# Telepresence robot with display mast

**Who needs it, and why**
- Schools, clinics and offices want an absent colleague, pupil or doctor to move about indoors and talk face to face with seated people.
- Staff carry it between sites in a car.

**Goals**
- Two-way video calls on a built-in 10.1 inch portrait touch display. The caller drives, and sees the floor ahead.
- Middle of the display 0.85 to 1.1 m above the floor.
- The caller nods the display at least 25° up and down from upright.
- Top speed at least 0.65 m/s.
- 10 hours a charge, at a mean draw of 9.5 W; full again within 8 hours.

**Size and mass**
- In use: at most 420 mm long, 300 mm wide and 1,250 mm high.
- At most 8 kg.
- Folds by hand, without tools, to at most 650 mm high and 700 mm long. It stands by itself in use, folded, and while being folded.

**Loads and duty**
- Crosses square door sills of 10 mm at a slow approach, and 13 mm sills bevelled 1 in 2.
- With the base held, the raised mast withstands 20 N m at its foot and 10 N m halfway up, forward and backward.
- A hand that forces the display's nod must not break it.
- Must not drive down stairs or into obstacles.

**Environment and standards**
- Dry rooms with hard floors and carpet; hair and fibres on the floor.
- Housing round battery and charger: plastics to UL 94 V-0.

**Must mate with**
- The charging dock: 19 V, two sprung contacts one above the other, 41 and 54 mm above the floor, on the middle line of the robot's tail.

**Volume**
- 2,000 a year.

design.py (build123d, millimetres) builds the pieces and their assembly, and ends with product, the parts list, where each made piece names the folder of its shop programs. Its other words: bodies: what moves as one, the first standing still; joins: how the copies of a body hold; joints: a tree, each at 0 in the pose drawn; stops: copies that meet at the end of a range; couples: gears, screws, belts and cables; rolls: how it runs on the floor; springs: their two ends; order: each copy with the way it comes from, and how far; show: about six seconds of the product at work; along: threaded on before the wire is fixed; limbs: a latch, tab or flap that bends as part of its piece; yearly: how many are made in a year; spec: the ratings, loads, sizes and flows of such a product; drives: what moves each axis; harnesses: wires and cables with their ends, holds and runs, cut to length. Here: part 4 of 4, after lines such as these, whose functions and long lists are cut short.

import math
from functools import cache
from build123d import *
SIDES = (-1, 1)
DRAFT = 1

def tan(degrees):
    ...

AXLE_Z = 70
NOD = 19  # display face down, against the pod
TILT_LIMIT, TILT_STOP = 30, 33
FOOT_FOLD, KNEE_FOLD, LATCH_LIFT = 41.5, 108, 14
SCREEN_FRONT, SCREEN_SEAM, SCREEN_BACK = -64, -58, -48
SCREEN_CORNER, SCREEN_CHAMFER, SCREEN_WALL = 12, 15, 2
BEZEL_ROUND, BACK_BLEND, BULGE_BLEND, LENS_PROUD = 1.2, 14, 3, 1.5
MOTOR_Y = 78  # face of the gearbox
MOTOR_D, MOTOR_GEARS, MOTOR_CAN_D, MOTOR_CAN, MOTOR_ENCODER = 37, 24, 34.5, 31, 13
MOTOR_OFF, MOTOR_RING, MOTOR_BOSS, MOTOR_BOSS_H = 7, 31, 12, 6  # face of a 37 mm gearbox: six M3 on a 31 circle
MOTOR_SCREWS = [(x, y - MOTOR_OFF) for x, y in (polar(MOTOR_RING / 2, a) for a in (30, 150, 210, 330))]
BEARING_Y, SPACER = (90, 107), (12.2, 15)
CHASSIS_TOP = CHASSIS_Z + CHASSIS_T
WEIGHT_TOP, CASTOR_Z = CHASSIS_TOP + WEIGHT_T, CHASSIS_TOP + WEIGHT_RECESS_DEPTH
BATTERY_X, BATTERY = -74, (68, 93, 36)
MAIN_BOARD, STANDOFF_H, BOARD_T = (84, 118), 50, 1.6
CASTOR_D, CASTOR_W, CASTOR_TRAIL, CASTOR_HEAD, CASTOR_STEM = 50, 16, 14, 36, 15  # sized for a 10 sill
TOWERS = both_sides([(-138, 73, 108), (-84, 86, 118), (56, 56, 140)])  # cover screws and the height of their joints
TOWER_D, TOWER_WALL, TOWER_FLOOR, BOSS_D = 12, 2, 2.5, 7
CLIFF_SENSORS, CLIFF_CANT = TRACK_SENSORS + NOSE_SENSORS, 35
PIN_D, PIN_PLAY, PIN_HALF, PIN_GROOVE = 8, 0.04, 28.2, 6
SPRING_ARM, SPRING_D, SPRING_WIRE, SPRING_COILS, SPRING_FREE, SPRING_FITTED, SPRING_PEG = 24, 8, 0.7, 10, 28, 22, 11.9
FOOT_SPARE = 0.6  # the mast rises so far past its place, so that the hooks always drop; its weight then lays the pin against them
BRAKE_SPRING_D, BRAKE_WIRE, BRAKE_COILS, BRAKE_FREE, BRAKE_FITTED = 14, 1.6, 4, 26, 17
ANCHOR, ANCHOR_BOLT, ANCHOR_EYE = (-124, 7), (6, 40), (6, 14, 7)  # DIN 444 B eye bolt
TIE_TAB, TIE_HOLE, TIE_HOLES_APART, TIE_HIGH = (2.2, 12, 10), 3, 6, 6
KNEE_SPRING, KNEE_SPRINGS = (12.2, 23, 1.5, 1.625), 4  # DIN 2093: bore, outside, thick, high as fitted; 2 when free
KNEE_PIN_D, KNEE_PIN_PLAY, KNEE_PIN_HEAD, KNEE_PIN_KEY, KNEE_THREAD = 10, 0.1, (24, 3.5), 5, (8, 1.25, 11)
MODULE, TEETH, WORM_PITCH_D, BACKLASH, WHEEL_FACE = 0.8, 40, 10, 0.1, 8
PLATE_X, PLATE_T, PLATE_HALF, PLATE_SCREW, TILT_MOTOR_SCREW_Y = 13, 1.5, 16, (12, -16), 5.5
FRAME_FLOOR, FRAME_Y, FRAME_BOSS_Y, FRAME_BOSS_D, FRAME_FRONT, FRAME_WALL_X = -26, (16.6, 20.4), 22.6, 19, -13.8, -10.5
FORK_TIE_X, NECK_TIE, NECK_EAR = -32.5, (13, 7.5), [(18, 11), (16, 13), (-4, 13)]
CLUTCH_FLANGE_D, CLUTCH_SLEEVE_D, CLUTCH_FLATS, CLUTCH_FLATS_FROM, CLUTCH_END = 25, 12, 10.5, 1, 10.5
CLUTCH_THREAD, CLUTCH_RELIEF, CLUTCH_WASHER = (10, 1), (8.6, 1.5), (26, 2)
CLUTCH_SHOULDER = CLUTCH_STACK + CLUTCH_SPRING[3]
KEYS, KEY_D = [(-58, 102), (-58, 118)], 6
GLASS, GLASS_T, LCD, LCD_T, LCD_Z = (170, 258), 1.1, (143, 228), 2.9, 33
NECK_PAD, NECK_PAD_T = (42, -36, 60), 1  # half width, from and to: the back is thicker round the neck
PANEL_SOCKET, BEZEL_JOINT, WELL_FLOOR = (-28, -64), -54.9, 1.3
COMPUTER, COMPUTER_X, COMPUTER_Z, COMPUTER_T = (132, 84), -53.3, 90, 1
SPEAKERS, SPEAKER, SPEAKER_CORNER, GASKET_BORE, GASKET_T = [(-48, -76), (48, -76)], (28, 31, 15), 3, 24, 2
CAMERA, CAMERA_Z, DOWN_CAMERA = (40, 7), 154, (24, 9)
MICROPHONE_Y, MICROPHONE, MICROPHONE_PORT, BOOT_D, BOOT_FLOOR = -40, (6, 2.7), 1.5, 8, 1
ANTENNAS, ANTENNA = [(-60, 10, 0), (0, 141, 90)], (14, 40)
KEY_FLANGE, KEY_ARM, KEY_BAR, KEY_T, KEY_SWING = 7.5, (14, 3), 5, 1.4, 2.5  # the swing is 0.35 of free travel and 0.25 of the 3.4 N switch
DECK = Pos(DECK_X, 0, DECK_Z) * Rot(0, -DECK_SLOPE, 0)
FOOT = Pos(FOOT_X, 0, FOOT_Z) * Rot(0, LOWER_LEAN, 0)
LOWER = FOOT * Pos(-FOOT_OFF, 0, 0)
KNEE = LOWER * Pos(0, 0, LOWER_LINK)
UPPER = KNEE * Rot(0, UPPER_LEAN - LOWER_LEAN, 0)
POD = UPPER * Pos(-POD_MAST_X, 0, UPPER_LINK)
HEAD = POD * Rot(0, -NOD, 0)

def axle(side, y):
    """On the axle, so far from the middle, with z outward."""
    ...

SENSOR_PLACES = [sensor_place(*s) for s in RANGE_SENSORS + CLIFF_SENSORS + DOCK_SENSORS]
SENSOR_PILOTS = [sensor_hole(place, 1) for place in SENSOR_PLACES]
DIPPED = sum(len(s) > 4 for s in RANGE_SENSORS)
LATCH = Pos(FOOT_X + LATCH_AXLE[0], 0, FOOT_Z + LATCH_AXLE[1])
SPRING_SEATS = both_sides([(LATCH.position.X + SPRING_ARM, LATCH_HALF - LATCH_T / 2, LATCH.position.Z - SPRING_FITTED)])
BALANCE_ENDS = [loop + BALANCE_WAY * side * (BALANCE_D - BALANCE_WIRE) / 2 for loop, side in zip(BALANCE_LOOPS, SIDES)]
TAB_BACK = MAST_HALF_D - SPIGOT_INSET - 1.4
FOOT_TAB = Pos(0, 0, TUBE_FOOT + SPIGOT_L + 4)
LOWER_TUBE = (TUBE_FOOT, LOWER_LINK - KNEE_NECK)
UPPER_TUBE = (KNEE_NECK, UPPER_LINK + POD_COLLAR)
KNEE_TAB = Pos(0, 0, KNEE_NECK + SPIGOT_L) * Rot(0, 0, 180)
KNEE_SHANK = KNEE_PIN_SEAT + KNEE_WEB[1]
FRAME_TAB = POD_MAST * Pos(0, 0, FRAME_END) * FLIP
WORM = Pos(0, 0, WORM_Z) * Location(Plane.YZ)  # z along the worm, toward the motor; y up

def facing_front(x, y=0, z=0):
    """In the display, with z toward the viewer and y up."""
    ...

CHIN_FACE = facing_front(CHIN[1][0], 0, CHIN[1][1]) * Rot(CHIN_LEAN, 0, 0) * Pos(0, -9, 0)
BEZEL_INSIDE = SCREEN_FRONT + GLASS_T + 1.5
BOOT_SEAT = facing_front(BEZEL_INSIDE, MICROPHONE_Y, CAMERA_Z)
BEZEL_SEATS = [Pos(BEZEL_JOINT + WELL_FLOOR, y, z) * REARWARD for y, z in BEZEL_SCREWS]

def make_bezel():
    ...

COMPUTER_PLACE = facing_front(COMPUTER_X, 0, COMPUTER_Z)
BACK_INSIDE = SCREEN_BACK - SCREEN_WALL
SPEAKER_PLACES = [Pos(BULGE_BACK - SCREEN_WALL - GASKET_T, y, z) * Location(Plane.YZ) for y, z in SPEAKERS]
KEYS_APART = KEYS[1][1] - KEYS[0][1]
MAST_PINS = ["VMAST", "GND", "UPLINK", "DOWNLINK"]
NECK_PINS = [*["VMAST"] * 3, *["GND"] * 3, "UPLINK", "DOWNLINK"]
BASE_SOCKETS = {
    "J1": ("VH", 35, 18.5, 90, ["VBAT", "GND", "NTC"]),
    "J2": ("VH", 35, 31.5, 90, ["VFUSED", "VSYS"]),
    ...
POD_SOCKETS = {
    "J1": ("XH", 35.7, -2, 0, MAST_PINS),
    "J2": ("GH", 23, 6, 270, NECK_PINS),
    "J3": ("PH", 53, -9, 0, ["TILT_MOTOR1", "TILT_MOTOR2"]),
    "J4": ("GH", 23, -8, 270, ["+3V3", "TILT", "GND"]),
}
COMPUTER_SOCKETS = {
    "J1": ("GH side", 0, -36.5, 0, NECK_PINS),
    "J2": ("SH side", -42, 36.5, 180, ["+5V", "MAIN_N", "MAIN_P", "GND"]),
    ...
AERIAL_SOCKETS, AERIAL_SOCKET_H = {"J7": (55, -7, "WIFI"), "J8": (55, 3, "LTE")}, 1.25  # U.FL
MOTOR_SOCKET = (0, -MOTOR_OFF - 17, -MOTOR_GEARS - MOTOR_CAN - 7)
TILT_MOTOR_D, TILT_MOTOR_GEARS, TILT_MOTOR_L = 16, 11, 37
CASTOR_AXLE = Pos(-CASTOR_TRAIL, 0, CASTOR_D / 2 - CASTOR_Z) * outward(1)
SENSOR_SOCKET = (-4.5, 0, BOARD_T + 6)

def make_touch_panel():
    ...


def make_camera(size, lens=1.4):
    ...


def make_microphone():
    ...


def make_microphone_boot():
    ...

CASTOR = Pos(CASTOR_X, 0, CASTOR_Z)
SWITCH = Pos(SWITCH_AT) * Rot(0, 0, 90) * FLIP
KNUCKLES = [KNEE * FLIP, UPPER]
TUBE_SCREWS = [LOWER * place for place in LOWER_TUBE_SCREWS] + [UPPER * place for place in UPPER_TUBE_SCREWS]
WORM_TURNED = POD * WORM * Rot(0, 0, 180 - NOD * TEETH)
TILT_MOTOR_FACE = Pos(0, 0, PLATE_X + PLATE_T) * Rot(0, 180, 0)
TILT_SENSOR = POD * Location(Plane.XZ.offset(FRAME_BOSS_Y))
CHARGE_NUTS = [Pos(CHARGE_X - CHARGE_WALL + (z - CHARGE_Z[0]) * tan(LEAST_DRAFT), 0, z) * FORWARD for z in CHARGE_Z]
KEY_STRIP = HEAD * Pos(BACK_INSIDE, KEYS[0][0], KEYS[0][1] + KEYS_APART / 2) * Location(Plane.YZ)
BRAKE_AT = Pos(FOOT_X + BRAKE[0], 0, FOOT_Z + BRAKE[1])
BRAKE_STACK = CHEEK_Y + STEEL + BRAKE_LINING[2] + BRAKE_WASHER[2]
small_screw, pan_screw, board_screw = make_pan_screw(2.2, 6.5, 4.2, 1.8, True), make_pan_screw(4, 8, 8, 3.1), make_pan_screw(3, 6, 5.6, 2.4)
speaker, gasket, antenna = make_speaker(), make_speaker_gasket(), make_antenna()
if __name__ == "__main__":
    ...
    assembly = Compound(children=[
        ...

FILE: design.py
        *[HEAD * place * speaker for place in SPEAKER_PLACES],  # Speaker
        *[HEAD * place * gasket for place in SPEAKER_PLACES],  # Speaker gasket
        *[HEAD * facing_front(BACK_INSIDE, y, z) * Rot(0, 0, turn) * antenna for y, z, turn in ANTENNAS],  # Antenna
        HEAD * make_bezel(),  # Bezel-1
        *[HEAD * seat * small_screw for seat in BEZEL_SEATS],  # Bezel screw
        HEAD * facing_front(BEZEL_INSIDE, 0, CAMERA_Z) * make_camera(CAMERA),  # Main camera-1
        HEAD * CHIN_FACE * Pos(0, 0, -SCREEN_WALL) * make_camera(DOWN_CAMERA, SCREEN_WALL + LENS_PROUD),  # Down camera-1
        HEAD * BOOT_SEAT * make_microphone_boot(),  # Microphone boot-1
        HEAD * BOOT_SEAT * Pos(0, 0, -BOOT_FLOOR) * make_microphone(),  # Microphone-1
        HEAD * facing_front(SCREEN_FRONT + GLASS_T) * make_touch_panel(),  # Touch panel-1
    ])


# ======== The product


def at(frame, *point):
    """A point of that frame, in the product's."""
    return [round(v, 3) for v in (frame * Pos(*point)).position]


def way(frame, *direction):
    """A direction of that frame, in the product's."""
    return [round(v, 6) for v in (frame * Pos(*direction)).position - frame.position]


def each(piece, last, first=1):
    return [f"{piece}-{k}" for k in range(first, last + 1)]


# ---- Wiring
# Rails
#   VBAT    pack, 11.1 V: AWG20 to the base board, 5 A fuse, then the main switch, which cuts all drives
#   DOCK    charge pins, 19 V 1.6 A: AWG22, 3 A fuse and a diode to the 12.6 V 2 A charger
#   VSYS    11.1 V 2.4 A: both wheel bridges and the 3.3 V 0.3 A converter for controller, encoders and sensors
#   VMAST   11.1 V 0.8 A, 2.3 A at peaks: 3 A fuse, AWG22 up the mast to the pod board, then three pairs of AWG28 to the computer board
#   +3V9    computer board, 3 A from VMAST, for the module alone
#   +5V     computer board, 2 A from VMAST: panel, cameras, amplifier and 3.3 V take 1.3 A at most
# Loads
#   Wheel motors and their encoders   base board J4, J5: DRV8870, 1.65 A limit (2.2 at a crawl), braked by the watchdog; Left motor, Right motor
#   Range, cliff and dock sensors     base board J7, J8, J9: controller inputs; Rear, Left and Right sensors
#   Tilt motor and potentiometer      pod board J3, J4: DRV8870, 0.5 A limit, and an analogue input; Tilt motor, Tilt sensor
#   Panel, cameras, audio, aerials    computer board J2 to J9, each on its own lead

SENSOR_COPIES = each("Range sensor", 4) + each("Cliff sensor", len(CLIFF_SENSORS)) + each("Dock receiver", 2)
SENSOR_NETS = [f"{kind}{k}" for kind, count in (("RANGE", 4), ("CLIFF", len(CLIFF_SENSORS)), ("BEACON", 2)) for k in range(1, count + 1)]
COLOURS = {"GND": "black", "+3V3": "red", "+5V": "red", "VMAST": "red", "UPLINK": "green", "DOWNLINK": "yellow"}
BASE = Pos()


def end(copy, by, frame, point, out, row=None, **more):
    return {"on": copy, "by": by, "at": at(frame, *point), "out": way(frame, *out), **({"row": way(frame, *row)} if row else {}), **more}


def socket(board, ref, **more):
    return {"board": f"{board} board-1", "ref": ref, **more}


def tie(copy, frame, point, along):
    return {"tie": copy, "at": at(frame, *point), "along": way(frame, *along)}


def tape(copy, frame, point, along):
    return {"by": "tape", "on": copy, "at": at(frame, *point), "along": way(frame, *along)}


def led(frame, *points):
    return [at(frame, *point) for point in points]


def pin_to_pin(nets, sizes, amps):
    spare = iter(["white", "blue", "grey", "brown"])
    return [[net, f"a.{k}", f"b.{k}", f"{size} {COLOURS.get(net) or next(spare)}", load]
            for k, (net, size, load) in enumerate(zip(nets, sizes, amps), 1) if net]


def tower_tie(tower, z):
    """A tie that holds a bundle on the inner side of one of the tray's towers."""
    x, y, top = TOWERS[tower]
    return tie("Base tray-1", BASE, (x, y - math.copysign(TOWER_D / 2 + (top - z) * tan(DRAFT) + 2.6, y), z), (0, 0, -1))


def chassis_tape(x, y, along):
    return tape("Chassis-1", BASE, (x, y, CHASSIS_TOP + 1.5), along)


def weight_tape(side):
    return tape("Nose weight-1", BASE, (-172, side * 67, WEIGHT_TOP + 1.5), (-1, 0, 0))


def mast_plug_end(tube_copy, frame, z, out, mate, **more):
    """One half of a plug pair that lies against a tube's back wall."""
    return end(tube_copy, "JST SM 4", frame, (9, 0, z), (0, 0, out), (0, 1, 0), mates=mate, **more)


def folded_slack(frame, plug):
    return [330, *led(frame, (2, -14, plug - 140), (2, -15, plug - 70), (2, -7, plug - 58), (2, 0, plug - 70), (2, 0, plug - 116), (2, 7, plug - 128),
                      (2, 15, plug - 116), (2, 13, plug - 56))]


def sensor_harness(name, ref, holds, runs):
    nets = BASE_SOCKETS[ref][-1]
    signals = nets[2::3]
    ends = {net: end(SENSOR_COPIES[k], "JST PH 3", SENSOR_PLACES[k], SENSOR_SOCKET, (0, 0, 1), (0, 1, 0), keyed="by the length of its branch")
            for k, net in enumerate(SENSOR_NETS) if net in signals}
    wires = [[net, f"a.{k + 1}", f"{signals[k // 3]}.{k % 3 + 1}", f"AWG28 {COLOURS.get(net, 'white')}", 0.02] for k, net in enumerate(nets) if net]
    return {"name": name, "after": "Board screw-1", "ends": {"a": socket("Base", ref), **ends}, "holds": holds, "runs": runs, "wires": wires}


def lead(name, after, first, second, run, holds=None, cover=None, **cores):
    via = ["a", *run, "b"]
    return {"name": name, "after": after, "ends": {"a": first, "b": second}, "holds": holds or {},
            "runs": [{"via": via, "cover": cover} if cover else via], **cores}


def aerial_plug(ref, up):
    x, y, _ = AERIAL_SOCKETS[ref]
    return end("Computer board-1", "U.FL", HEAD * COMPUTER_PLACE, (x, y, COMPUTER_T + AERIAL_SOCKET_H), (0, 0, 1), exit=way(HEAD, 0, 0, up))


def ready_made(kind, d, amps):
    return [{"kind": kind, "d": d, "from": "a", "to": "b", "amps": amps}]


def tab_tie(copy, tab):
    return tie(copy, tab, (TAB_BACK - TIE_TAB[0] - 1.9, 0, TIE_HIGH), (0, 0, 1))


SHIN_PLUG, POD_PLUG, PIGTAIL = LOWER_TUBE[1] - 100, UPPER_TUBE[1] - 100, 53
MAST_WIRES = pin_to_pin(MAST_PINS, ["AWG22 silicone"] * 2 + ["AWG26 silicone"] * 2, [1.2, 1.2, 0.01, 0.01])
BACK_FLOOR = BACK_INSIDE - 1.3

HARNESSES = [
    lead("Battery", "Board screw-1", socket("Base", "J1"), end("Battery-1", "lead", BASE, (BATTERY_X + BATTERY[0] / 2, 18.5, 72), (1, 0, 0), (0, 1, 0),
                                                               pitch=2.2),
         [95, [-26, 18.5, 85], [-22, 18.5, 113], [-31, 18.5, 125]],
         wires=[["VBAT", "a.1", "b.1", "AWG20 silicone red", 2.4], ["GND", "a.2", "b.2", "AWG20 silicone black", 2.4],
                ["NTC", "a.3", "b.3", "AWG22 silicone white", 0.01]]),

    {"name": "Switch and dock", "after": "Terminal nut-1",
     "ends": {"switch": socket("Base", "J2", after="Board screw-1"), "dock": socket("Base", "J3", after="Board screw-1"),
              **{name: end("Main switch-1", "spade 4.8", SWITCH, (0, side * 3.5, -18), (0, 0, -1), (1, 0, 0)) for name, side in zip(("in", "out"), SIDES)},
              **{name: end(f"Charge pin-{k}", "ring M3", CHARGE_NUTS[k - 1], (0, 0, 2.4), (0, 1, 0), (0, 0, 1)) for k, name in ((1, "minus"), (2, "plus"))}},
     "holds": {"tower": tower_tie(5, 112)},
     "runs": [["switch", 140, [-20, 33, 138], [40, 42, 136], "tower"], ["dock", 135, [-20, 43, 130], [40, 46, 131], "tower"], ["tower", 55, "in"],
              ["tower", 60, "out"],
              ["tower", 105, [64, 36, 75], [74, 30, 50], [88, 28, 43], "minus"], ["tower", 100, [62, 34, 82], [73, 28, 60], [88, 28, 54], "plus"]],
     "wires": [["VFUSED", "switch.1", "in.1", "AWG20 silicone red", 2.4], ["VSYS", "switch.2", "out.1", "AWG20 silicone orange", 2.4],
               ["DOCK", "dock.1", "plus.1", "AWG22 silicone red", 1.6], ["GND", "dock.2", "minus.1", "AWG22 silicone black", 1.6]]},
    *[lead(name, "Board screw-1", socket("Base", ref, keyed="by the colour of its housing"),
           end(f"Wheel motor-{k}", "JST PH 6", axle(side, MOTOR_Y), MOTOR_SOCKET, (0, -1, 0), (1, 0, 0), keyed="by the colour of its housing"),
           [75, [-18, side * 9, 126]],
           wires=pin_to_pin(BASE_SOCKETS[ref][-1], ["AWG24", *["AWG28"] * 4, "AWG24"], [0.8, *[0.02] * 4, 0.8]))
      for name, ref, k, side in (("Left motor", "J4", 1, -1), ("Right motor", "J5", 2, 1))],
    sensor_harness("Rear sensors", "J7", {"gearbox": tape("Wheel motor-1", BASE, (0, -58, AXLE_Z + MOTOR_OFF + MOTOR_D / 2 + 2), (1, 0, 0)),
                                          "tower": tower_tie(4, 122), "floor": chassis_tape(24, 0, (0, 1, 0))},
                   [["a", 85, [-50, -55, 124], [-25, -58, 110], "gearbox", 90, [24, -54, 106], [42, -48, 138], "tower"],
                    ["tower", 105, [42, -58, 92], [52, -78, 76], "CLIFF3"], ["tower", 68, "BEACON1"], ["tower", 85, "RANGE4"], ["tower", 110, "BEACON2"],
                    ["tower", 110, [40, -32, 62], "floor", 135, [38, 30, 52], [42, 62, 68], [54, 77, 70], "CLIFF4"]]),
    sensor_harness("Left sensors", "J8", {"tower": tower_tie(0, 96), "weight": weight_tape(-1)},
                   [["a", 80, [-104, -55, 123], [-128, -58, 118], "tower"], ["tower", 75, [-120, -66, 72], "CLIFF1"], ["tower", 55, "weight"],
                    ["weight", 65, [-196, -62, 74], [-207, -48, 76], "RANGE2"], ["weight", 110, [-202, -63, 72], [-221, -46, 80], [-225, -18, 86], "RANGE1"],
                    ["weight", 95, [-202, -66, 70], [-224, -52, 82], [-232, -39, 95], "CLIFF5"]]),
    sensor_harness("Right sensors", "J9", {"tower": tower_tie(1, 96), "weight": weight_tape(1)},
                   [["a", 80, [-104, 55, 123], [-128, 58, 118], "tower"], ["tower", 75, [-120, 66, 72], "CLIFF2"], ["tower", 55, "weight"],
                    ["weight", 65, [-196, 62, 74], [-207, 48, 76], "RANGE3"], ["weight", 95, [-202, 66, 70], [-224, 52, 82], [-232, 39, 95], "CLIFF6"]]),
    # The mast has three leads, each tied to its knuckle or frame before the tube goes on. The long ends stand 40 out of their tubes to be plugged,
    # and their slack is then folded inside.
    lead("Foot lead", "Latch pin-1", socket("Base", "J6", after="Board screw-1"), mast_plug_end("Lower tube-1", LOWER, SHIN_PLUG, -1, "Knee lead.a"),
         [70, [-120, 4, 119], [-142, 12, 108], "axle", 118, [-162, -10, 108], *led(LOWER, (4, -3, -26), (-3.5, 0, -10), (-3.5, 0, 3)), "foot",
          *folded_slack(LOWER, SHIN_PLUG)],
         {"axle": {**tie("Cross pin-1", LATCH, (0, 0, PIN_D / 2 + 2), (0, -1, 0)), "after": "E-clip-1"},
          "foot": tab_tie("Foot knuckle-1", LOWER * FOOT_TAB)}, "twisted", wires=MAST_WIRES),
    lead("Knee lead", "Friction washer-1", mast_plug_end("Lower tube-1", LOWER, SHIN_PLUG, 1, "Foot lead.b", fitted_in_place=True),
         mast_plug_end("Upper tube-1", UPPER, POD_PLUG, -1, "Pod lead.a", fitted_in_place=True),
         [PIGTAIL, "shin", 205, *led(KNUCKLES[0], (0, -3, 40), (1, -5, 20), (-11.5, -3, 2)), *led(UPPER, (-9, -4, 8), (1, -5, 20), (0, -3, 40)), "thigh",
          *folded_slack(UPPER, POD_PLUG)],
         {"shin": tab_tie("Knee knuckle-1", KNUCKLES[0] * KNEE_TAB),
          "thigh": {**tab_tie("Knee knuckle-2", UPPER * KNEE_TAB), "after": "Knee nut-1"}}, "twisted", wires=MAST_WIRES),
    lead("Pod lead", "Pod board screw-1", mast_plug_end("Upper tube-1", UPPER, POD_PLUG, 1, "Knee lead.b"), socket("Pod", "J1", fitted_in_place=True),
         [PIGTAIL, "pod", 135, *led(POD, (35, 10, -45), (35, 13, -20), (35, 13, 5), (35.7, 6, 17))],
         {"pod": tab_tie("Tilt frame-1", POD * FRAME_TAB)}, wires=MAST_WIRES),
    lead("Tilt motor", "Pod board screw-1", socket("Pod", "J3"),
         end("Tilt motor-1", "solder", POD * WORM * TILT_MOTOR_FACE, (0, 4.5, -TILT_MOTOR_L - 1), (0, 1, 0), (1, 0, 0), pitch=6),
         [50, *led(POD, (56, -4, 13), (59, 0, -3))], wires=pin_to_pin(POD_SOCKETS["J3"][-1], ["AWG28 silicone"] * 2, [0.2] * 2)),
    lead("Tilt sensor", "Pod board screw-1", socket("Pod", "J4"), end("Tilt sensor-1", "lead", TILT_SENSOR, (0, 8.5, 2.2), (0, 1, 0), (1, 0, 0), pitch=1.2),
         [50, *led(POD, (11, -17, 21))], wires=pin_to_pin(POD_SOCKETS["J4"][-1], ["AWG28 flex"] * 3, [0.01] * 3)),
    # The neck's wires flex only in their braid, between the ties on frame and fork.
    {"name": "Neck", "after": "Pod board screw-1", "ends": {"a": socket("Pod", "J2"), "b": socket("Computer", "J1", after="Display screw-1")},
     "holds": {"frame": tie("Tilt frame-1", POD, (NECK_TIE[0], FRAME_Y[0] - 1.8, NECK_TIE[1] + 3.5), (-1, 0, 0)),
               "fork": tie("Tilt fork-1", HEAD, (FORK_TIE_X, 0, -1.5), (1, 0, 0)),
               "back": {**tape("Display back-1", HEAD, (BACK_INSIDE - NECK_PAD_T - 1.9, 0, 27), (0, 0, 1)), "after": "Display screw-1"}},
     "runs": [["a", 32, *led(POD, (25, 9, 11)), "frame"],
              {"via": ["frame", 65, *led(POD, (0, 12, 13)), *led(HEAD, (-16, 9, 3)), "fork"], "cover": "braid"},
              ["fork", 50, *led(HEAD, (-50, 0, 2), (-55, 0, 12)), "back", 20, "b"]],
     "wires": pin_to_pin(NECK_PINS, ["AWG28 flex"] * 8, [0.4] * 6 + [0.01] * 2)},
    *[lead(name, "Computer screw-1", socket("Computer", ref),
           end(f"Speaker-{k}", "lead", HEAD * SPEAKER_PLACES[k - 1], (0, SPEAKER[1] / 2, 2 - SPEAKER[2]), (0, 1, 0), (1, 0, 0), pitch=2),
           [75, "back", 37, *led(HEAD, (-51, side * 47, -42))], {"back": tape("Display back-1", HEAD, (BACK_FLOOR, side * 45, -26), (0, 0, 1))},
           wires=pin_to_pin(COMPUTER_SOCKETS[ref][-1], ["AWG30"] * 2, [0.3] * 2))
      for name, ref, k, side in (("Left speaker", "J5", 1, -1), ("Right speaker", "J6", 2, 1))],
    lead("Wi-Fi aerial", "Computer screw-1", aerial_plug("J7", -1),
         end("Antenna-1", "lead", HEAD, (BACK_FLOOR, ANTENNAS[0][0], ANTENNAS[0][1] + ANTENNA[1] / 2), (0, 0, 1)), [56],
         cables=ready_made("coax 0.81", 0.81, 0.01)),
    lead("4G aerial", "Computer screw-1", aerial_plug("J8", 1),
         end("Antenna-2", "lead", HEAD, (BACK_FLOOR, -ANTENNA[1] / 2, ANTENNAS[1][1]), (0, -1, 0)), [70, *led(HEAD, (-56, -48, 128))],
         cables=ready_made("coax 0.81", 0.81, 0.01)),
    # The bezel's leads are plugged while it is held 50 above its place and 50 off the back.
    lead("Main camera", "Display screw-1", socket("Computer", "J2"),
         end("Main camera-1", "lead", HEAD, (BEZEL_INSIDE + 1.4, CAMERA[0] / 2, CAMERA_Z), (0, 1, 0), (0, 0, 1), pitch=1),
         [95, *led(HEAD, (-56, 48, 140), (-56, 66, 141), (-56, 68, 152), (-56, 45, 155))], cover="twisted",
         wires=pin_to_pin(COMPUTER_SOCKETS["J2"][-1], ["AWG30"] * 4, [0.12, 0.01, 0.01, 0.12])),
    lead("Down camera", "Display screw-1", socket("Computer", "J3"),
         end("Down camera-1", "lead", HEAD * CHIN_FACE, (-6, DOWN_CAMERA[1] / 2, -3.8), (0, 1, 0), (1, 0, 0), pitch=1),
         [60, "back", 106], {"back": tape("Display back-1", HEAD, (BACK_FLOOR - NECK_PAD_T, 24, -10), (0, 0, 1))}, "twisted",
         wires=pin_to_pin(COMPUTER_SOCKETS["J3"][-1], ["AWG30"] * 4, [0.08, 0.01, 0.01, 0.08])),
    lead("Microphone", "Display screw-1", socket("Computer", "J4"),
         end("Microphone-1", "lead", HEAD * BOOT_SEAT, (0, 0, -BOOT_FLOOR - MICROPHONE[1] - 0.6), (1, 0, 0), (0, 1, 0), pitch=2),
         [90, *led(HEAD, (-56, -54, 138), (-56, -69, 139), (-56, -71, 151), (-56.5, -56, 155))], cover="twisted",
         wires=pin_to_pin(COMPUTER_SOCKETS["J4"][-1], ["AWG30"] * 2, [0.01] * 2)),
    lead("Panel", "Display screw-1", socket("Computer", "J9"), end("Touch panel-1", "FFC 30", HEAD, (SCREEN_FRONT + GLASS_T + LCD_T + 1, *PANEL_SOCKET),
                                                                 (0, 0, 1), (0, -1, 0)),
         [120], cables=ready_made("FFC 30-way 0.5 pitch", 0.3, 0.5)),
]


def put(copies, direction=(0, 0, 1), travel=40):
    return {"put": [copies] if isinstance(copies, str) else copies, "from": list(direction), "travel": travel}


def group(name, first, *steps):
    return {"group": name, "steps": [{"put": put(first)["put"]}, *steps]}


def inserts(first, last):
    return [put(f"Mast insert-{k}", way(TUBE_SCREWS[k - 1], 0, 0, 1), 10) for k in range(first, last + 1)]


def tube_screws(first):
    return [put(f"Mast screw-{k}", way(TUBE_SCREWS[k + 2], 0, 0, 1), 10) for k in range(first, first + 3)]


def wheel_bearing(k):
    return [f"Wheel bearing inner-{k}", f"Wheel bearing outer-{k}"]


def drive_steps(k, side):
    """Each bearing is pressed in by its outer ring; the hub is then pressed through with the inner rings backed from the open end."""
    out, inward = (0, side, 0), (0, -side, 0)
    return [
        group(f"hub {k}", f"Bearing housing-{k}", put(wheel_bearing(k), inward), put(f"Bearing spacer-{k}", out), put(wheel_bearing(k + 2), out),
              put(f"Wheel hub-{k}", out), put(f"Hub circlip-{k}", inward), put(f"Centring ring-{k}", inward)),
        group(f"drive {k}", f"Motor bracket-{k}", put([f"Wheel motor-{k}", f"Wheel motor shaft-{k}"], inward), put(each("Motor screw", 4 * k, 4 * k - 3), out),
              put(f"@hub {k}", out), put(each("Housing screw", 2 * k, 2 * k - 1), out)),
        {"put": [f"@drive {k}"], "path": [[0, -side * 18.5, 0], [0, 0, 120]]},
    ]


def wheel_steps(k, side):
    out = (0, side, 0)
    return [group(f"wheel {k}", f"Wheel rim-{k}", put(f"Tyre-{k}", out)), put(f"@wheel {k}", out),
            put(each("Rim screw", 3 * k, 3 * k - 2), out), put(f"Wheel cap-{k}", out), put(f"Wheel ring-{k}", out)]


def made(name, material, finish, **more):
    return {name: {"folder": name.lower().replace(" ", "_"), "material": material, "finish": finish, **more}}


def bought(names, label, **more):
    return {name: {"bought": label, **more} for name in names.split(", ")}


def thread(d, pitch, start, end, male=False):
    return {"male": male, "d": d, "pitch": pitch, "from": list(start), "to": list(end)}


def hinge(name, on, moves, point, axis=(0, 1, 0), **more):
    return {"name": name, "type": "hinge", "on": on, "moves": moves, "at": point, "axis": list(axis), **more}


GREY, BLACK, NYLON, TURNING_STEEL = "#868c8e paint", "#1d1e20 plastic", "PA6-GF30", "free-cutting steel 11SMnPb30"
WHEEL_MOTOR = "gear motor 37 mm, 12 V 9 W, 70:1, 130 rpm, 0.45 N m, Hall encoder"
TILT_MOTOR = "gear motor 16 mm, 12 V 1.5 W, 100 rpm, 0.075 N m"
CASTOR_UNIT = "low-built ball-race swivel castor 50 x 16, 60 high, M8 x 15, 20 kg"
SWITCH_UNIT = "snap-in power switch with round rocker, 20 mm, 16 A 12 V DC"
TILT_POT = "hollow-shaft position potentiometer 10k, 4 mm D bore, with leads"
LOCKED = " with locking patch"
CLUTCH = ["Clutch hub-1", "Worm wheel-1", "Clutch washer-1", "Clutch spring-1", "Clutch nut-1"]
LEFT, RIGHT, BELOW = (0, -1, 0), (0, 1, 0), (0, 0, -1)
UP_LOWER, UP_UPPER, POD_REAR, POD_FRONT = way(LOWER, 0, 0, 1), way(UPPER, 0, 0, 1), way(POD, 1, 0, 0), way(POD, -1, 0, 0)
VIEWER, BEHIND, BEHIND_CHIN = way(HEAD, -1, 0, 0), way(HEAD, 1, 0, 0), way(HEAD * CHIN_FACE, 0, 0, -1)

product = {
    "name": "Telepresence robot with folding mast",
    "yearly": 2000,
    "pieces": {
        # Tray, cover, deck panel and foot socket are the fire enclosure of pack and charger.
        **made("Base tray", "ABS V0", BLACK),
        **made("Base cover", "ABS V0", GREY),
        **made("Deck panel", "ABS V0", GREY),
        **made("Chassis", "mild steel S235", "zinc steel"),
        **made("Nose weight", "mild steel S235", "zinc steel"),
        **made("Motor bracket", "steel DC01", "zinc steel"),
        **made("Bearing housing", "aluminium 6061-T6", "aluminium"),
        **made("Centring ring", "aluminium 6061-T6", "aluminium"),
        **made("Bearing spacer", "aluminium 6061-T6", "aluminium"),
        **made("Wheel hub", TURNING_STEEL, "blackened steel"),
        **made("Wheel rim", "ABS", BLACK),
        **made("Tyre", "TPE", "black rubber"),
        **made("Wheel ring", "ABS", "#f1f0e6 plastic"),
        **made("Wheel cap", "ABS", GREY),
        **made("Battery strap", "steel DC01", "zinc steel"),
        **made("Battery pad", "foam", "black foam"),
        **made("Charge pin", "brass C360", "gold"),
        **made("Base board", "FR4", "green"),
        **made("Left cheek", "steel DC01", "zinc steel"),
        **made("Right cheek", "steel DC01", "zinc steel"),
        **made("Cross pin", TURNING_STEEL, "blackened steel"),
        **made("Foot latch", "steel DC01", "blackened steel"),
        **made("Latch pin", TURNING_STEEL, "blackened steel"),
        **made("Latch spring", "spring steel", "steel"),
        **made("Brake shoe", "acetal (POM)", "white plastic"),
        **made("Brake spring", "spring steel", "steel"),
        **made("Foot knuckle", NYLON, BLACK),
        **made("Foot socket", "PA6-GF30 V0", BLACK),
        **made("Lower tube", "aluminium 6063-T6", "aluminium"),
        **made("Upper tube", "aluminium 6063-T6", "aluminium"),
        **made("Knee knuckle", NYLON, BLACK),
        **made("Knee pin", TURNING_STEEL, "blackened steel",
               threads=[thread(*KNEE_THREAD[:2], (0, 0, -KNEE_SHANK - KNEE_THREAD[1]), (0, 0, -KNEE_SHANK - KNEE_THREAD[2]), True)]),
        **made("Plain knee cap", "ABS", BLACK),
        **made("Ringed knee cap", "ABS", BLACK),
        **made("Tilt frame", NYLON, BLACK),
        **made("Lower pod shell", "ABS", GREY),
        **made("Upper pod shell", "ABS", GREY),
        **made("Motor plate", "steel DC01", "zinc steel"),
        **made("Worm", TURNING_STEEL, "steel"),
        **made("Worm wheel", "acetal (POM)", "white plastic"),
        **made("Clutch hub", TURNING_STEEL, "blackened steel",
               threads=[thread(*CLUTCH_THREAD, (0, 0, CLUTCH_SHOULDER + CLUTCH_RELIEF[1]), (0, 0, CLUTCH_END), True)]),
        **made("Tilt shaft", TURNING_STEEL, "steel"),
        **made("Pod board", "FR4", "green"),
        **made("Tilt fork", NYLON, BLACK),
        **made("Neck", NYLON, "#55595b plastic"),
        **made("Display back", "PC-ABS", GREY),
        **made("Bezel", "PC-ABS", GREY),
        **made("Key strip", "ABS", "#55595b plastic"),
        **made("Computer board", "FR4", "green"),
        **made("SIM cover", "TPE", "#868c8e plastic"),
        **made("Speaker gasket", "foam", "black foam"),
        **made("Clutch washer", "steel DC01", "zinc steel"),
        **made("Balance spring", "spring steel", "steel"),
        **bought("Wheel motor", WHEEL_MOTOR, material="steel", finish="zinc steel", grams=198,
                 threads=[thread(3, 0.5, (x, y, 0), (x, y, -3.6)) for x, y in MOTOR_SCREWS]),
        **bought("Wheel motor shaft", WHEEL_MOTOR, material="steel", finish="steel", grams=7),
        **bought("Tilt motor", TILT_MOTOR, material="steel", finish="zinc steel", grams=29,
                 threads=[thread(2, 0.4, (side * TILT_MOTOR_SCREW_Y, 0, 0), (side * TILT_MOTOR_SCREW_Y, 0, -3.2)) for side in SIDES]),
        **bought("Tilt motor shaft", TILT_MOTOR, material="steel", finish="steel", grams=1),
        **bought("Tilt sensor", TILT_POT, material="PBT-GF30", finish="blue plastic", grams=2),
        **bought("Tilt sensor rotor", TILT_POT, material="acetal (POM)", finish="white plastic", grams=0.2),
        **bought("Castor head", CASTOR_UNIT, material="steel", finish="zinc steel", grams=30, threads=[thread(8, 1.25, (0, 0, 0), (0, 0, CASTOR_STEM), True)]),
        **bought("Castor fork", CASTOR_UNIT, material="steel", finish="blackened steel", grams=30),
        **bought("Castor wheel", CASTOR_UNIT, material="polyurethane", finish="black rubber", grams=28),
        **bought("Battery", "lithium-ion pack 3S3P 18650, 11.1 V 10.5 Ah, with protection board and thermistor", material="lithium-ion",
                 finish="blue plastic", grams=460),
        **bought("Main switch", SWITCH_UNIT, material="PA6", finish=BLACK, grams=4.1),
        **bought("Switch rocker", SWITCH_UNIT, material="PC", finish=BLACK, grams=1.6),
        **bought("Range sensor", "infrared range sensor module 3.3 V 0.05 W", material="FR4", finish=BLACK, grams=3),
        **bought("Cliff sensor", "infrared floor sensor module 3.3 V 0.05 W", material="FR4", finish=BLACK, grams=3),
        **bought("Dock receiver", "infrared receiver module 38 kHz, 3.3 V 0.01 W", material="FR4", finish=BLACK, grams=3),
        **bought("Touch panel", "10.1 inch 800 x 1280 MIPI LCD with bonded touch glass, 5 V 2.5 W", material="glass", finish="#0b0d10 paint", grams=290),
        **bought("Main camera", "USB camera module 720p, 5 V 0.6 W, with leads", material="FR4", finish=BLACK, grams=2),
        **bought("Down camera", "USB camera module wide angle, 5 V 0.4 W, with leads", material="FR4", finish=BLACK, grams=2),
        **bought("Microphone", "electret microphone 6 mm with leads, 2 V", material="aluminium", finish="aluminium", grams=0.3),
        **bought("Microphone boot", "silicone holder for a 6 mm microphone capsule", material="silicone", finish="black rubber", grams=0.1),
        **bought("Speaker", "speaker in a sealed box 28 x 31 x 15, 8 ohm, 1 W, with leads", material="ABS", finish=BLACK, grams=10),
        **bought("Antenna", "adhesive board antenna 40 x 14 with U.FL lead", material="FR4", finish=BLACK, grams=1),
        **bought("Wheel bearing outer, Wheel bearing inner", "BEARING 6901"),
        **bought("Tilt bearing outer, Tilt bearing inner", "BEARING 686"),
        **bought("Foot bush", "flanged plain bush 8 x 10 x 5.5, flange 15, plastic", material="PA6", finish="dark grey plastic", grams=0.4),
        **bought("Worm bush", "flanged plain bush 4 x 5.5 x 4, flange 9.5, plastic", material="PA6", finish="dark grey plastic", grams=0.1),
        **bought("Friction washer", "vulcanised fibre ring 32 x 38 x 1.5", material="fibre", finish=BLACK, grams=0.6),
        **bought("Brake lining", "vulcanised fibre washer 6.4 x 18 x 1.5", material="fibre", finish=BLACK, grams=0.4),
        **bought("Brake washer", "large washer ISO7093 M6, 18 x 1.6", material="steel", finish="zinc steel", grams=2.8),
        **bought("Disc spring", "disc spring DIN 2093, drawn pressed: 23 x 12.2 x 1.5, 3300 N", material="spring steel", finish="blackened steel", grams=3.5),
        **bought("Clutch spring", "disc spring DIN 2093 C 25, drawn pressed: 25 x 12.2 x 0.7, 600 N", material="spring steel",
                 finish="blackened steel", grams=2.1),
        **bought("Disc seat washer", "washer BS 4320 form B M12, 24 x 1.6", material="steel", finish="zinc steel", grams=4),
        **bought("Knee washer", "large washer ISO7093 M8, 24 x 2", material="steel", finish="zinc steel", grams=6.2),
        **bought("Hub circlip", "shaft circlip DIN 471 12 x 1, groove 11.5 x 1.1", material="spring steel", finish="blackened steel", grams=0.5, flexible=True),
        **bought("Standoff", "brass board pillar M3 x 50, male and female", material="brass", finish="brass", grams=11,
                 threads=[thread(3, 0.5, (0, 0, 0), (0, 0, -6), True), thread(3, 0.5, (0, 0, STANDOFF_H), (0, 0, STANDOFF_H - 8))]),
        **bought("E-clip", "DIN6799 6"),
        **bought("Tilt clip", "DIN6799 4"),
        **bought("Tilt pin", "slotted spring pin ISO 13337 2 x 12, light duty, 1.5 kN", material="spring steel", finish="blackened steel", grams=0.1),
        **bought("Clutch nut", "ISO4035 M10x1" + LOCKED),
        **bought("Dowel", "slotted spring pin ISO 8752 3 x 8", material="spring steel", finish="blackened steel", grams=0.3),
        **bought("Knee nut", "ISO4032 M8" + LOCKED),
        **bought("Brake bolt", "ISO4762 M6x90"),
        **bought("Brake nut", "ISO7040 M6"),
        **bought("Anchor bolt", "eye bolt DIN 444 B, M6 x 40", material="steel", finish="zinc steel", grams=13,
                 threads=[thread(ANCHOR_BOLT[0], 1, (0, 0, 18 - ANCHOR_BOLT[1]), (0, 0, -ANCHOR_BOLT[1]), True)]),
        **bought("Anchor nut", "ISO4032 M6"),
        **bought("Weight bolt", "ISO4762 M5x25" + LOCKED),
        **bought("Lock nut", "ISO7040 M8"),
        **bought("Terminal nut", "ISO4032 M3"),
        **bought("Thrust washer", "PTFE washer 3.2 x 7 x 0.5", material="PTFE", finish="white plastic", grams=0.03),
        **bought("Worm set screw", "ISO4026 M3x4" + LOCKED),
        **bought("Mast insert", "INSERT M4x4"),
        **bought("Neck insert", "INSERT M3x4"),
        **bought("Computer insert", "INSERT M2x3"),
        **bought("Mast screw", "ISO7380 M4x6" + LOCKED, finish="blackened steel"),
        **bought("Socket screw", "ISO7380 M4x12" + LOCKED, finish="blackened steel"),
        **bought("Front socket screw", "ISO7380 M4x8" + LOCKED, finish="blackened steel"),
        **bought("Cheek bolt", "ISO4762 M5x8" + LOCKED),
        **bought("Motor screw", "ISO10642 M3x6" + LOCKED),
        **bought("Tilt motor screw", "ISO10642 M2x4" + LOCKED),
        **bought("Bracket screw, Rim screw, Strap screw", "ISO7045 M4x8" + LOCKED),
        **bought("Housing screw", "ISO7045 M3x8" + LOCKED),
        **bought("Board screw, Display screw", "ISO7045 M3x6" + LOCKED),
        **bought("Computer screw", "ISO7045 M2x4" + LOCKED),
        **bought("Cover screw, Chassis screw", "TAPPING 3.5x16"),
        **bought("Neck screw", "TAPPING 2.9x9.5"),
        **bought("Pod screw, Frame screw", "TAPPING 2.2x9.5"),
        **bought("Sensor screw, Plate screw, Pod board screw, Bezel screw", "TAPPING 2.2x6.5"),
    },
    "bodies": {
        "base": ["Base tray-1"],
        **{body: [f"{piece}-{k}" for piece in ("Wheel motor shaft", "Wheel hub", "Wheel bearing inner", "Hub circlip", "Wheel rim", "Tyre",
                                               "Wheel ring", "Wheel cap", "Bearing spacer")]
           + [f"Wheel bearing inner-{k + 2}"] + each("Rim screw", 3 * k, 3 * k - 2) for k, body in ((1, "left wheel"), (2, "right wheel"))},
        "castor fork": ["Castor fork-1"],
        "castor wheel": ["Castor wheel-1"],
        "rocker": ["Switch rocker-1"],
        "latch": ["Foot latch-1"],
        # The knee's pin, nut, springs and washers may turn with either knuckle
        "lower mast": ["Lower tube-1", "Foot knuckle-1", "Foot socket-1", "Front socket screw-1", "Latch pin-1", "Knee knuckle-1", "Friction washer-1",
                       "Knee pin-1", "Knee nut-1", "Knee washer-1", "Disc seat washer-1", "Ringed knee cap-1", "Brake bolt-1", "Brake nut-1", "Brake spring-1",
                       *each("Brake shoe", 2), *each("Brake lining", 2), *each("Brake washer", 3), *each("Foot bush", 2), *each("Socket screw", 2),
                       *each("Mast insert", 6), *each("Mast screw", 3), *each("Disc spring", KNEE_SPRINGS)],
        "upper mast": ["Upper tube-1", "Knee knuckle-2", "Plain knee cap-1", "Tilt frame-1", "Lower pod shell-1", "Upper pod shell-1", "Worm bush-1",
                       "Motor plate-1",
                       "Tilt motor-1", "Tilt sensor-1", "Sensor screw-13", "Pod board-1", *each("Mast insert", 12, 7), *each("Mast screw", 9, 4),
                       *each("Pod screw", 4), *each("Frame screw", 4),
                       *each("Tilt bearing outer", 2), *each("Plate screw", 2), *each("Tilt motor screw", 2), *each("Pod board screw", 2)],
        "worm": ["Worm-1", "Tilt motor shaft-1", "Worm set screw-1", "Thrust washer-1"],
        # The worm wheel turns with the head until its clutch slips
        "head": ["Tilt shaft-1", "Tilt clip-1", *CLUTCH, "Tilt fork-1", "Tilt sensor rotor-1", "Neck-1", "Display back-1", "Key strip-1",
                 "Computer board-1", "Bezel-1", "Main camera-1", "Down camera-1", "Microphone-1", "Microphone boot-1", "Touch panel-1", "SIM cover-1",
                 *each("Tilt bearing inner", 2), *each("Tilt pin", 3), *each("Neck screw", 2),
                 *each("Neck insert", 4), *each("Display screw", 4), *each("Computer insert", 4), *each("Computer screw", 4), *each("Speaker", 2),
                 *each("Speaker gasket", 2), *each("Antenna", 2), *each("Bezel screw", 6)],
    },
    "joins": [
        *[[f"{a}-{k}", f"{b}-{k}", how] for k in (1, 2) for a, b, how in (
            ("Tyre", "Wheel rim", "overmould"), ("Wheel ring", "Wheel rim", "snap"), ("Wheel cap", "Wheel rim", "snap"))],
        *[[f"Wheel bearing {ring}-{k + pair}", f"{host}-{k}", "press"] for k in (1, 2) for pair in (0, 2)
          for ring, host in (("outer", "Bearing housing"), ("inner", "Wheel hub"))],
        ["Deck panel-1", "Base cover-1", "snap"],
        ["Main switch-1", "Base tray-1", "snap"],
        ["SIM cover-1", "Display back-1", "snap"],
        ["Ringed knee cap-1", "Knee knuckle-1", "snap"],
        ["Plain knee cap-1", "Knee knuckle-2", "snap"],
        *[[copy, host, "press"] for host, copies in (
            ("Base tray-1", each("Charge pin", 2)),
            ("Chassis-1", each("Dowel", 4) + each("Dowel", 10, 9)),
            ("Nose weight-1", each("Dowel", 8, 5)),
            ("Foot knuckle-1", ["Latch pin-1", *each("Foot bush", 2), *each("Mast insert", 3)]),
            ("Knee knuckle-1", each("Mast insert", 6, 4)),
            ("Knee knuckle-2", each("Mast insert", 9, 7)),
            ("Tilt frame-1", ["Worm bush-1", *each("Tilt bearing outer", 2), *each("Mast insert", 12, 10)]),
            ("Tilt shaft-1", each("Tilt pin", 3) + each("Tilt bearing inner", 2)),
            ("Lower tube-1", ["Foot knuckle-1", "Knee knuckle-1"]),
            ("Upper tube-1", ["Knee knuckle-2", "Tilt frame-1"]),
            ("Display back-1", each("Computer insert", 4)),
            ("Bezel-1", ["Microphone boot-1"]),
            ("Microphone boot-1", ["Microphone-1"]),
            ("Neck-1", each("Neck insert", 4))) for copy in copies],
        *[[copy, host, "glue"] for host, copies in (
            ("Chassis-1", ["Battery pad-1"]),
            ("Battery strap-1", ["Battery pad-2"]),
            ("Display back-1", ["Key strip-1", *each("Speaker gasket", 2), *each("Antenna", 2)]),
            ("Speaker gasket-1", ["Speaker-1"]),
            ("Speaker gasket-2", ["Speaker-2"]),
            ("Bezel-1", ["Touch panel-1", "Main camera-1", "Down camera-1"])) for copy in copies],
    ],
    "joints": [
        hinge("left wheel", "base", "left wheel", at(axle(-1, BEARING_Y[1]))),
        hinge("right wheel", "base", "right wheel", at(axle(1, BEARING_Y[1]))),
        hinge("castor swivel", "base", "castor fork", at(CASTOR), (0, 0, 1)),
        hinge("castor wheel", "castor fork", "castor wheel", at(CASTOR * CASTOR_AXLE)),
        hinge("main switch", "base", "rocker", at(SWITCH), way(SWITCH, -1, 0, 0), range=[0, 20]),
        hinge("latch", "base", "latch", at(LATCH), range=[0, LATCH_LIFT]),
        # The latch locks the foot upright; at every other angle the brake holds it.
        hinge("foot", "base", "lower mast", at(FOOT), range=[-FOOT_SPARE, FOOT_FOLD], after={"latch": LATCH_LIFT},
              holds_by=["Foot latch-1", "Latch pin-1"]),
        hinge("knee", "lower mast", "upper mast", at(KNEE), range=[-KNEE_FOLD, 0], holds_by=["Friction washer-1", "Knee knuckle-2"]),
        hinge("tilt", "upper mast", "head", at(POD), range=[NOD - TILT_LIMIT, NOD + TILT_LIMIT]),
        hinge("worm", "upper mast", "worm", at(POD * WORM), POD_REAR),
    ],
    "stops": [
        {"joint": "foot", "at": -FOOT_SPARE, "between": ["Foot knuckle-1", "Cross pin-1"]},
        {"joint": "foot", "at": FOOT_FOLD, "between": ["Brake bolt-1", "Right cheek-1"]},
        {"joint": "knee", "at": 0, "between": ["Knee knuckle-2", "Knee knuckle-1"]},
        {"joint": "knee", "at": -KNEE_FOLD, "between": ["Knee knuckle-2", "Knee knuckle-1"]},
        # With the mast folded, the latch turns half a degree further, until its pad lies under the deck panel
        {"joint": "latch", "at": 0, "between": ["Foot latch-1", "Latch pin-1"]},
        {"joint": "latch", "at": LATCH_LIFT, "between": ["Foot latch-1", "Base tray-1"]},
    ],
    "limbs": [{"name": name, "of": "Key strip-1", "box": [[-KEY_D, y - KEY_D, -2 * KEY_T], [KEY_ARM[0] - 0.1, y + KEY_D, KEY_D]],
               "at": at(KEY_STRIP * Pos(KEY_ARM[0], y, -KEY_T / 2)), "axis": way(KEY_STRIP, 0, -1, 0), "range": [0, KEY_SWING]}
              for name, y in (("volume key", -KEYS_APART / 2), ("power key", KEYS_APART / 2))],
    "couples": [{"follows": "worm", "drive": "tilt", "ratio": TEETH, "between": ["Worm-1", "Worm wheel-1"]}],
    "springs": [{"copy": f"Latch spring-{k}", "from": ["base", [x, y, z]], "to": ["latch", [x, y, z + SPRING_FITTED]]}
                for k, (x, y, z) in enumerate(SPRING_SEATS, 1)]
    + [{"copy": "Brake spring-1", "from": ["lower mast", at(BRAKE_AT, 0, BRAKE_STACK, 0)],
        "to": ["lower mast", at(BRAKE_AT, 0, BRAKE_STACK + BRAKE_FITTED, 0)]},
       {"copy": "Balance spring-1", "from": ["base", at(BASE, *BALANCE_ENDS[0])], "to": ["lower mast", at(BASE, *BALANCE_ENDS[1])]}],
    "rolls": {"along": [-1, 0, 0], "wheels": [["left wheel", "Tyre-1"], ["right wheel", "Tyre-2"], ["castor wheel", "Castor wheel-1"]]},
    "drives": [
        # 100 rpm under load on a 140 wheel is 0.73 m/s. The nose would lift at 1 N m a wheel, so the bridges limit each to 0.9; the controller frees
        # the peak only at a crawl, and cuts it when the accelerometer reads 5 degrees of pitch. The robot is rated for square sills of 10, taken
        # at that crawl (0.2 m/s), and for 13 with a bevel of 1 in 2.
        *[{"joint": joint, "by": [f"Wheel motor-{k}", f"Wheel motor shaft-{k}"], "rated": 0.45, "peak": 1.2, "speed": 600}
          for k, joint in ((1, "left wheel"), (2, "right wheel"))],
        # 0.075 N m through 40:1 at 27 % (0.15 in the greased mesh, 0.08 at the thrust washer) is 0.8 N m; the clutch sets the peak.
        # The worm locks itself, and the display's weight loads one flank.
        {"joint": "tilt", "by": ["Tilt motor-1", "Tilt motor shaft-1"], "rated": 0.8, "peak": 1.2, "speed": 15},
    ],
    "harnesses": HARNESSES,
    "order": [
        {"put": ["Base tray-1"]},
        put(["Main switch-1", "Switch rocker-1"], BELOW),
        put(each("Charge pin", 2), (1, 0, 0)),
        put(each("Terminal nut", 2), (-1, 0, 0), 12),
        put(each("Terminal nut", 4, 3), (-1, 0, 0), 12),
        put(SENSOR_COPIES[:DIPPED], travel=60),
        *[put(f"Sensor screw-{k + 1}", way(SENSOR_PILOTS[k], 0, 0, 1), 60) for k in range(DIPPED)],
        put(SENSOR_COPIES[DIPPED:], travel=60),
        put(each("Sensor screw", len(SENSOR_PILOTS), DIPPED + 1), travel=60),
        group("chassis", "Chassis-1", put(each("Dowel", 10, 9)), put("Anchor nut-1"), put("Anchor bolt-1")),
        put("@chassis", travel=160),
        put(each("Chassis screw", 6)),
        put("Nose weight-1", travel=100),
        put(each("Weight bolt", 4)),
        put(["Castor head-1", "Castor fork-1", "Castor wheel-1"], BELOW, 60),
        put("Lock nut-1"),
        *drive_steps(1, -1),
        *drive_steps(2, 1),
        put(each("Dowel", 4), travel=70),
        put(each("Bracket screw", 4), travel=70),
        *wheel_steps(1, -1),
        *wheel_steps(2, 1),

        group("brake bolt", "Brake bolt-1", *[put(copy, LEFT, 95) for copy in ("Brake washer-3", "Brake spring-1", "Brake washer-2", "Brake lining-2")]),
        group("foot", "Foot knuckle-1", *inserts(1, 3), put("Latch pin-1", LEFT, 50), put("Lower tube-1", UP_LOWER, 60), put("Foot bush-1", LEFT),
              put("Foot bush-2", RIGHT), put("Brake shoe-1", LEFT), put("Balance spring-1", BELOW), put("Brake shoe-2", RIGHT),
              put("Cross pin-2", LEFT, 60), put("Left cheek-1", LEFT), put("Right cheek-1", RIGHT), put(each("E-clip", 4, 3), travel=15),
              put("@brake bolt", RIGHT, 95), *[put(copy, LEFT) for copy in ("Brake lining-1", "Brake washer-1", "Brake nut-1")]),
        put(each("Dowel", 8, 5)),
        put("@foot", travel=80),
        put(each("Cheek bolt", 4)),
        put(each("Latch spring", 2), travel=20),
        {"put": ["Foot latch-1"], "path": [[0, 0, 8], [50, 0, 20]]},
        put("Cross pin-1", LEFT, 60),
        put(each("E-clip", 2), travel=15),
        put("Battery pad-1", travel=120),
        put("Battery-1", travel=120),
        put("Battery pad-2", travel=120),
        put("Battery strap-1", travel=120),
        put(each("Strap screw", 2) + each("Standoff", 4), travel=50),
        {"put": ["Base board-1"], "path": [[0, 0, 8], [10, 0, 0], [0, 0, 80]]},
        put(each("Board screw", 4)),
        {"put": ["Base cover-1"], "path": [[0, 0, 110], way(LOWER, 0, 0, 350)]},
        put(each("Cover screw", 6), BELOW, 140),
        put("Foot socket-1", UP_LOWER, 380),
        put("Socket screw-1", LEFT),
        put("Socket screw-2", RIGHT),
        put("Front socket screw-1", way(LOWER, -1, 0, 0)),
        group("thigh", "Knee knuckle-2", *inserts(7, 9)),
        group("knee", "Knee knuckle-1", *inserts(4, 6), put("Friction washer-1", LEFT), put("@thigh", LEFT, 50), put("Disc seat washer-1", RIGHT),
              *[put(copy, RIGHT) for copy in each("Disc spring", KNEE_SPRINGS)], put("Knee pin-1", RIGHT, 60), put("Knee washer-1", LEFT),
              put("Knee nut-1", LEFT), put("Ringed knee cap-1", RIGHT), put("Plain knee cap-1", LEFT)),
        put("@knee", UP_LOWER, 60),
        *tube_screws(1),
        put("Upper tube-1", UP_UPPER, 60),
        *tube_screws(4),
        group("tilt motor", "Motor plate-1", put(["Tilt motor-1", "Tilt motor shaft-1"], POD_REAR), put(each("Tilt motor screw", 2), POD_FRONT),
              put("Thrust washer-1", POD_FRONT), put("Worm-1", POD_FRONT), put("Worm set screw-1", way(WORM_TURNED, 0, -1, 0))),
        group("clutch", CLUTCH[0], *[put(copy, RIGHT) for copy in CLUTCH[1:]]),
        # The right bearing goes onto the shaft by its inner ring, on the bench. One punch then bears on both its rings and the shaft's end,
        # while an anvil backs both rings of the left bearing.
        group("tilt shaft", "Tilt shaft-1", put(["Tilt bearing outer-2", "Tilt bearing inner-2"], RIGHT), put("Tilt clip-1", way(HEAD, 0, 0, 1))),
        group("pod", "Tilt frame-1", *inserts(10, 12), put("Worm bush-1", POD_REAR, 70), put(["Tilt bearing outer-1", "Tilt bearing inner-1"], LEFT),
              {"put": ["@tilt motor"], "path": [way(POD, 6, 0, 0), way(POD, 0, 0, 50)]}, put(each("Plate screw", 2), POD_REAR),
              put("@clutch", UP_UPPER), put("Tilt fork-1", way(HEAD, 0, 0, 1)),
              put("@tilt shaft", RIGHT, 60), put(each("Tilt pin", 3), way(HEAD, 0, 0, 1)),
              put(["Tilt sensor-1", "Tilt sensor rotor-1"], LEFT),
              put("Sensor screw-13", LEFT), put("Pod board-1", UP_UPPER), put(each("Pod board screw", 2), UP_UPPER),
              put("Lower pod shell-1", way(POD, 0, 0, -1), 100), put(each("Frame screw", 4), way(POD, 0, 0, -1))),
        put("@pod", UP_UPPER, 60),
        *tube_screws(7),
        group("neck", "Neck-1", put(each("Neck insert", 4), VIEWER)),
        put("@neck", VIEWER),
        put(each("Neck screw", 2), VIEWER),
        group("display", "Display back-1", put(each("Computer insert", 4), VIEWER), put(each("Speaker gasket", 2), VIEWER),
              put(["Key strip-1", *each("Speaker", 2), *each("Antenna", 2)], VIEWER), put("Computer board-1", VIEWER), put(each("Computer screw", 4), VIEWER)),
        put("@display", VIEWER),
        put(each("Display screw", 4), VIEWER),
        group("microphone", "Microphone boot-1", put("Microphone-1", BEHIND)),
        group("bezel", "Bezel-1", put("Main camera-1", BEHIND), put("@microphone", BEHIND), put("Down camera-1", BEHIND_CHIN),
              put("Touch panel-1", VIEWER)),
        put("@bezel", VIEWER),
        put(each("Bezel screw", 6), BEHIND),
        put("SIM cover-1", BEHIND, 15),
        {"put": ["Upper pod shell-1"], "path": [way(POD, 0, 0, 2), way(POD, 10, 0, 12), way(POD, 0, 0, 40)]},
        put(each("Pod screw", 4), way(POD, 0, 0, -1), 50),
        put("Deck panel-1", way(DECK, 0, 0, 1), 16),
    ],
    "show": [
        {"move": {"roll": 350, "tilt": NOD}, "seconds": 1.5},
        {"move": {"tilt": NOD + 20}, "seconds": 1},
        {"move": {"roll": 0, "tilt": 0}, "seconds": 1.8},
        {"move": {"latch": LATCH_LIFT}, "seconds": 0.2},
        {"move": {"foot": FOOT_FOLD, "knee": -90}, "seconds": 1.2},
        {"move": {"foot": 0, "knee": 0}, "seconds": 1.2},
        {"move": {"latch": 0}, "seconds": 0.2},
    ],
    "spec": {"size": [372, 270, None], "grams": 6500, "volts": 11.1, "watts": 9.5, "run_hours": 10,
             "loads": [{"joint": "knee", "newton_metres": 10}, {"joint": "foot", "newton_metres": 20}]},
}
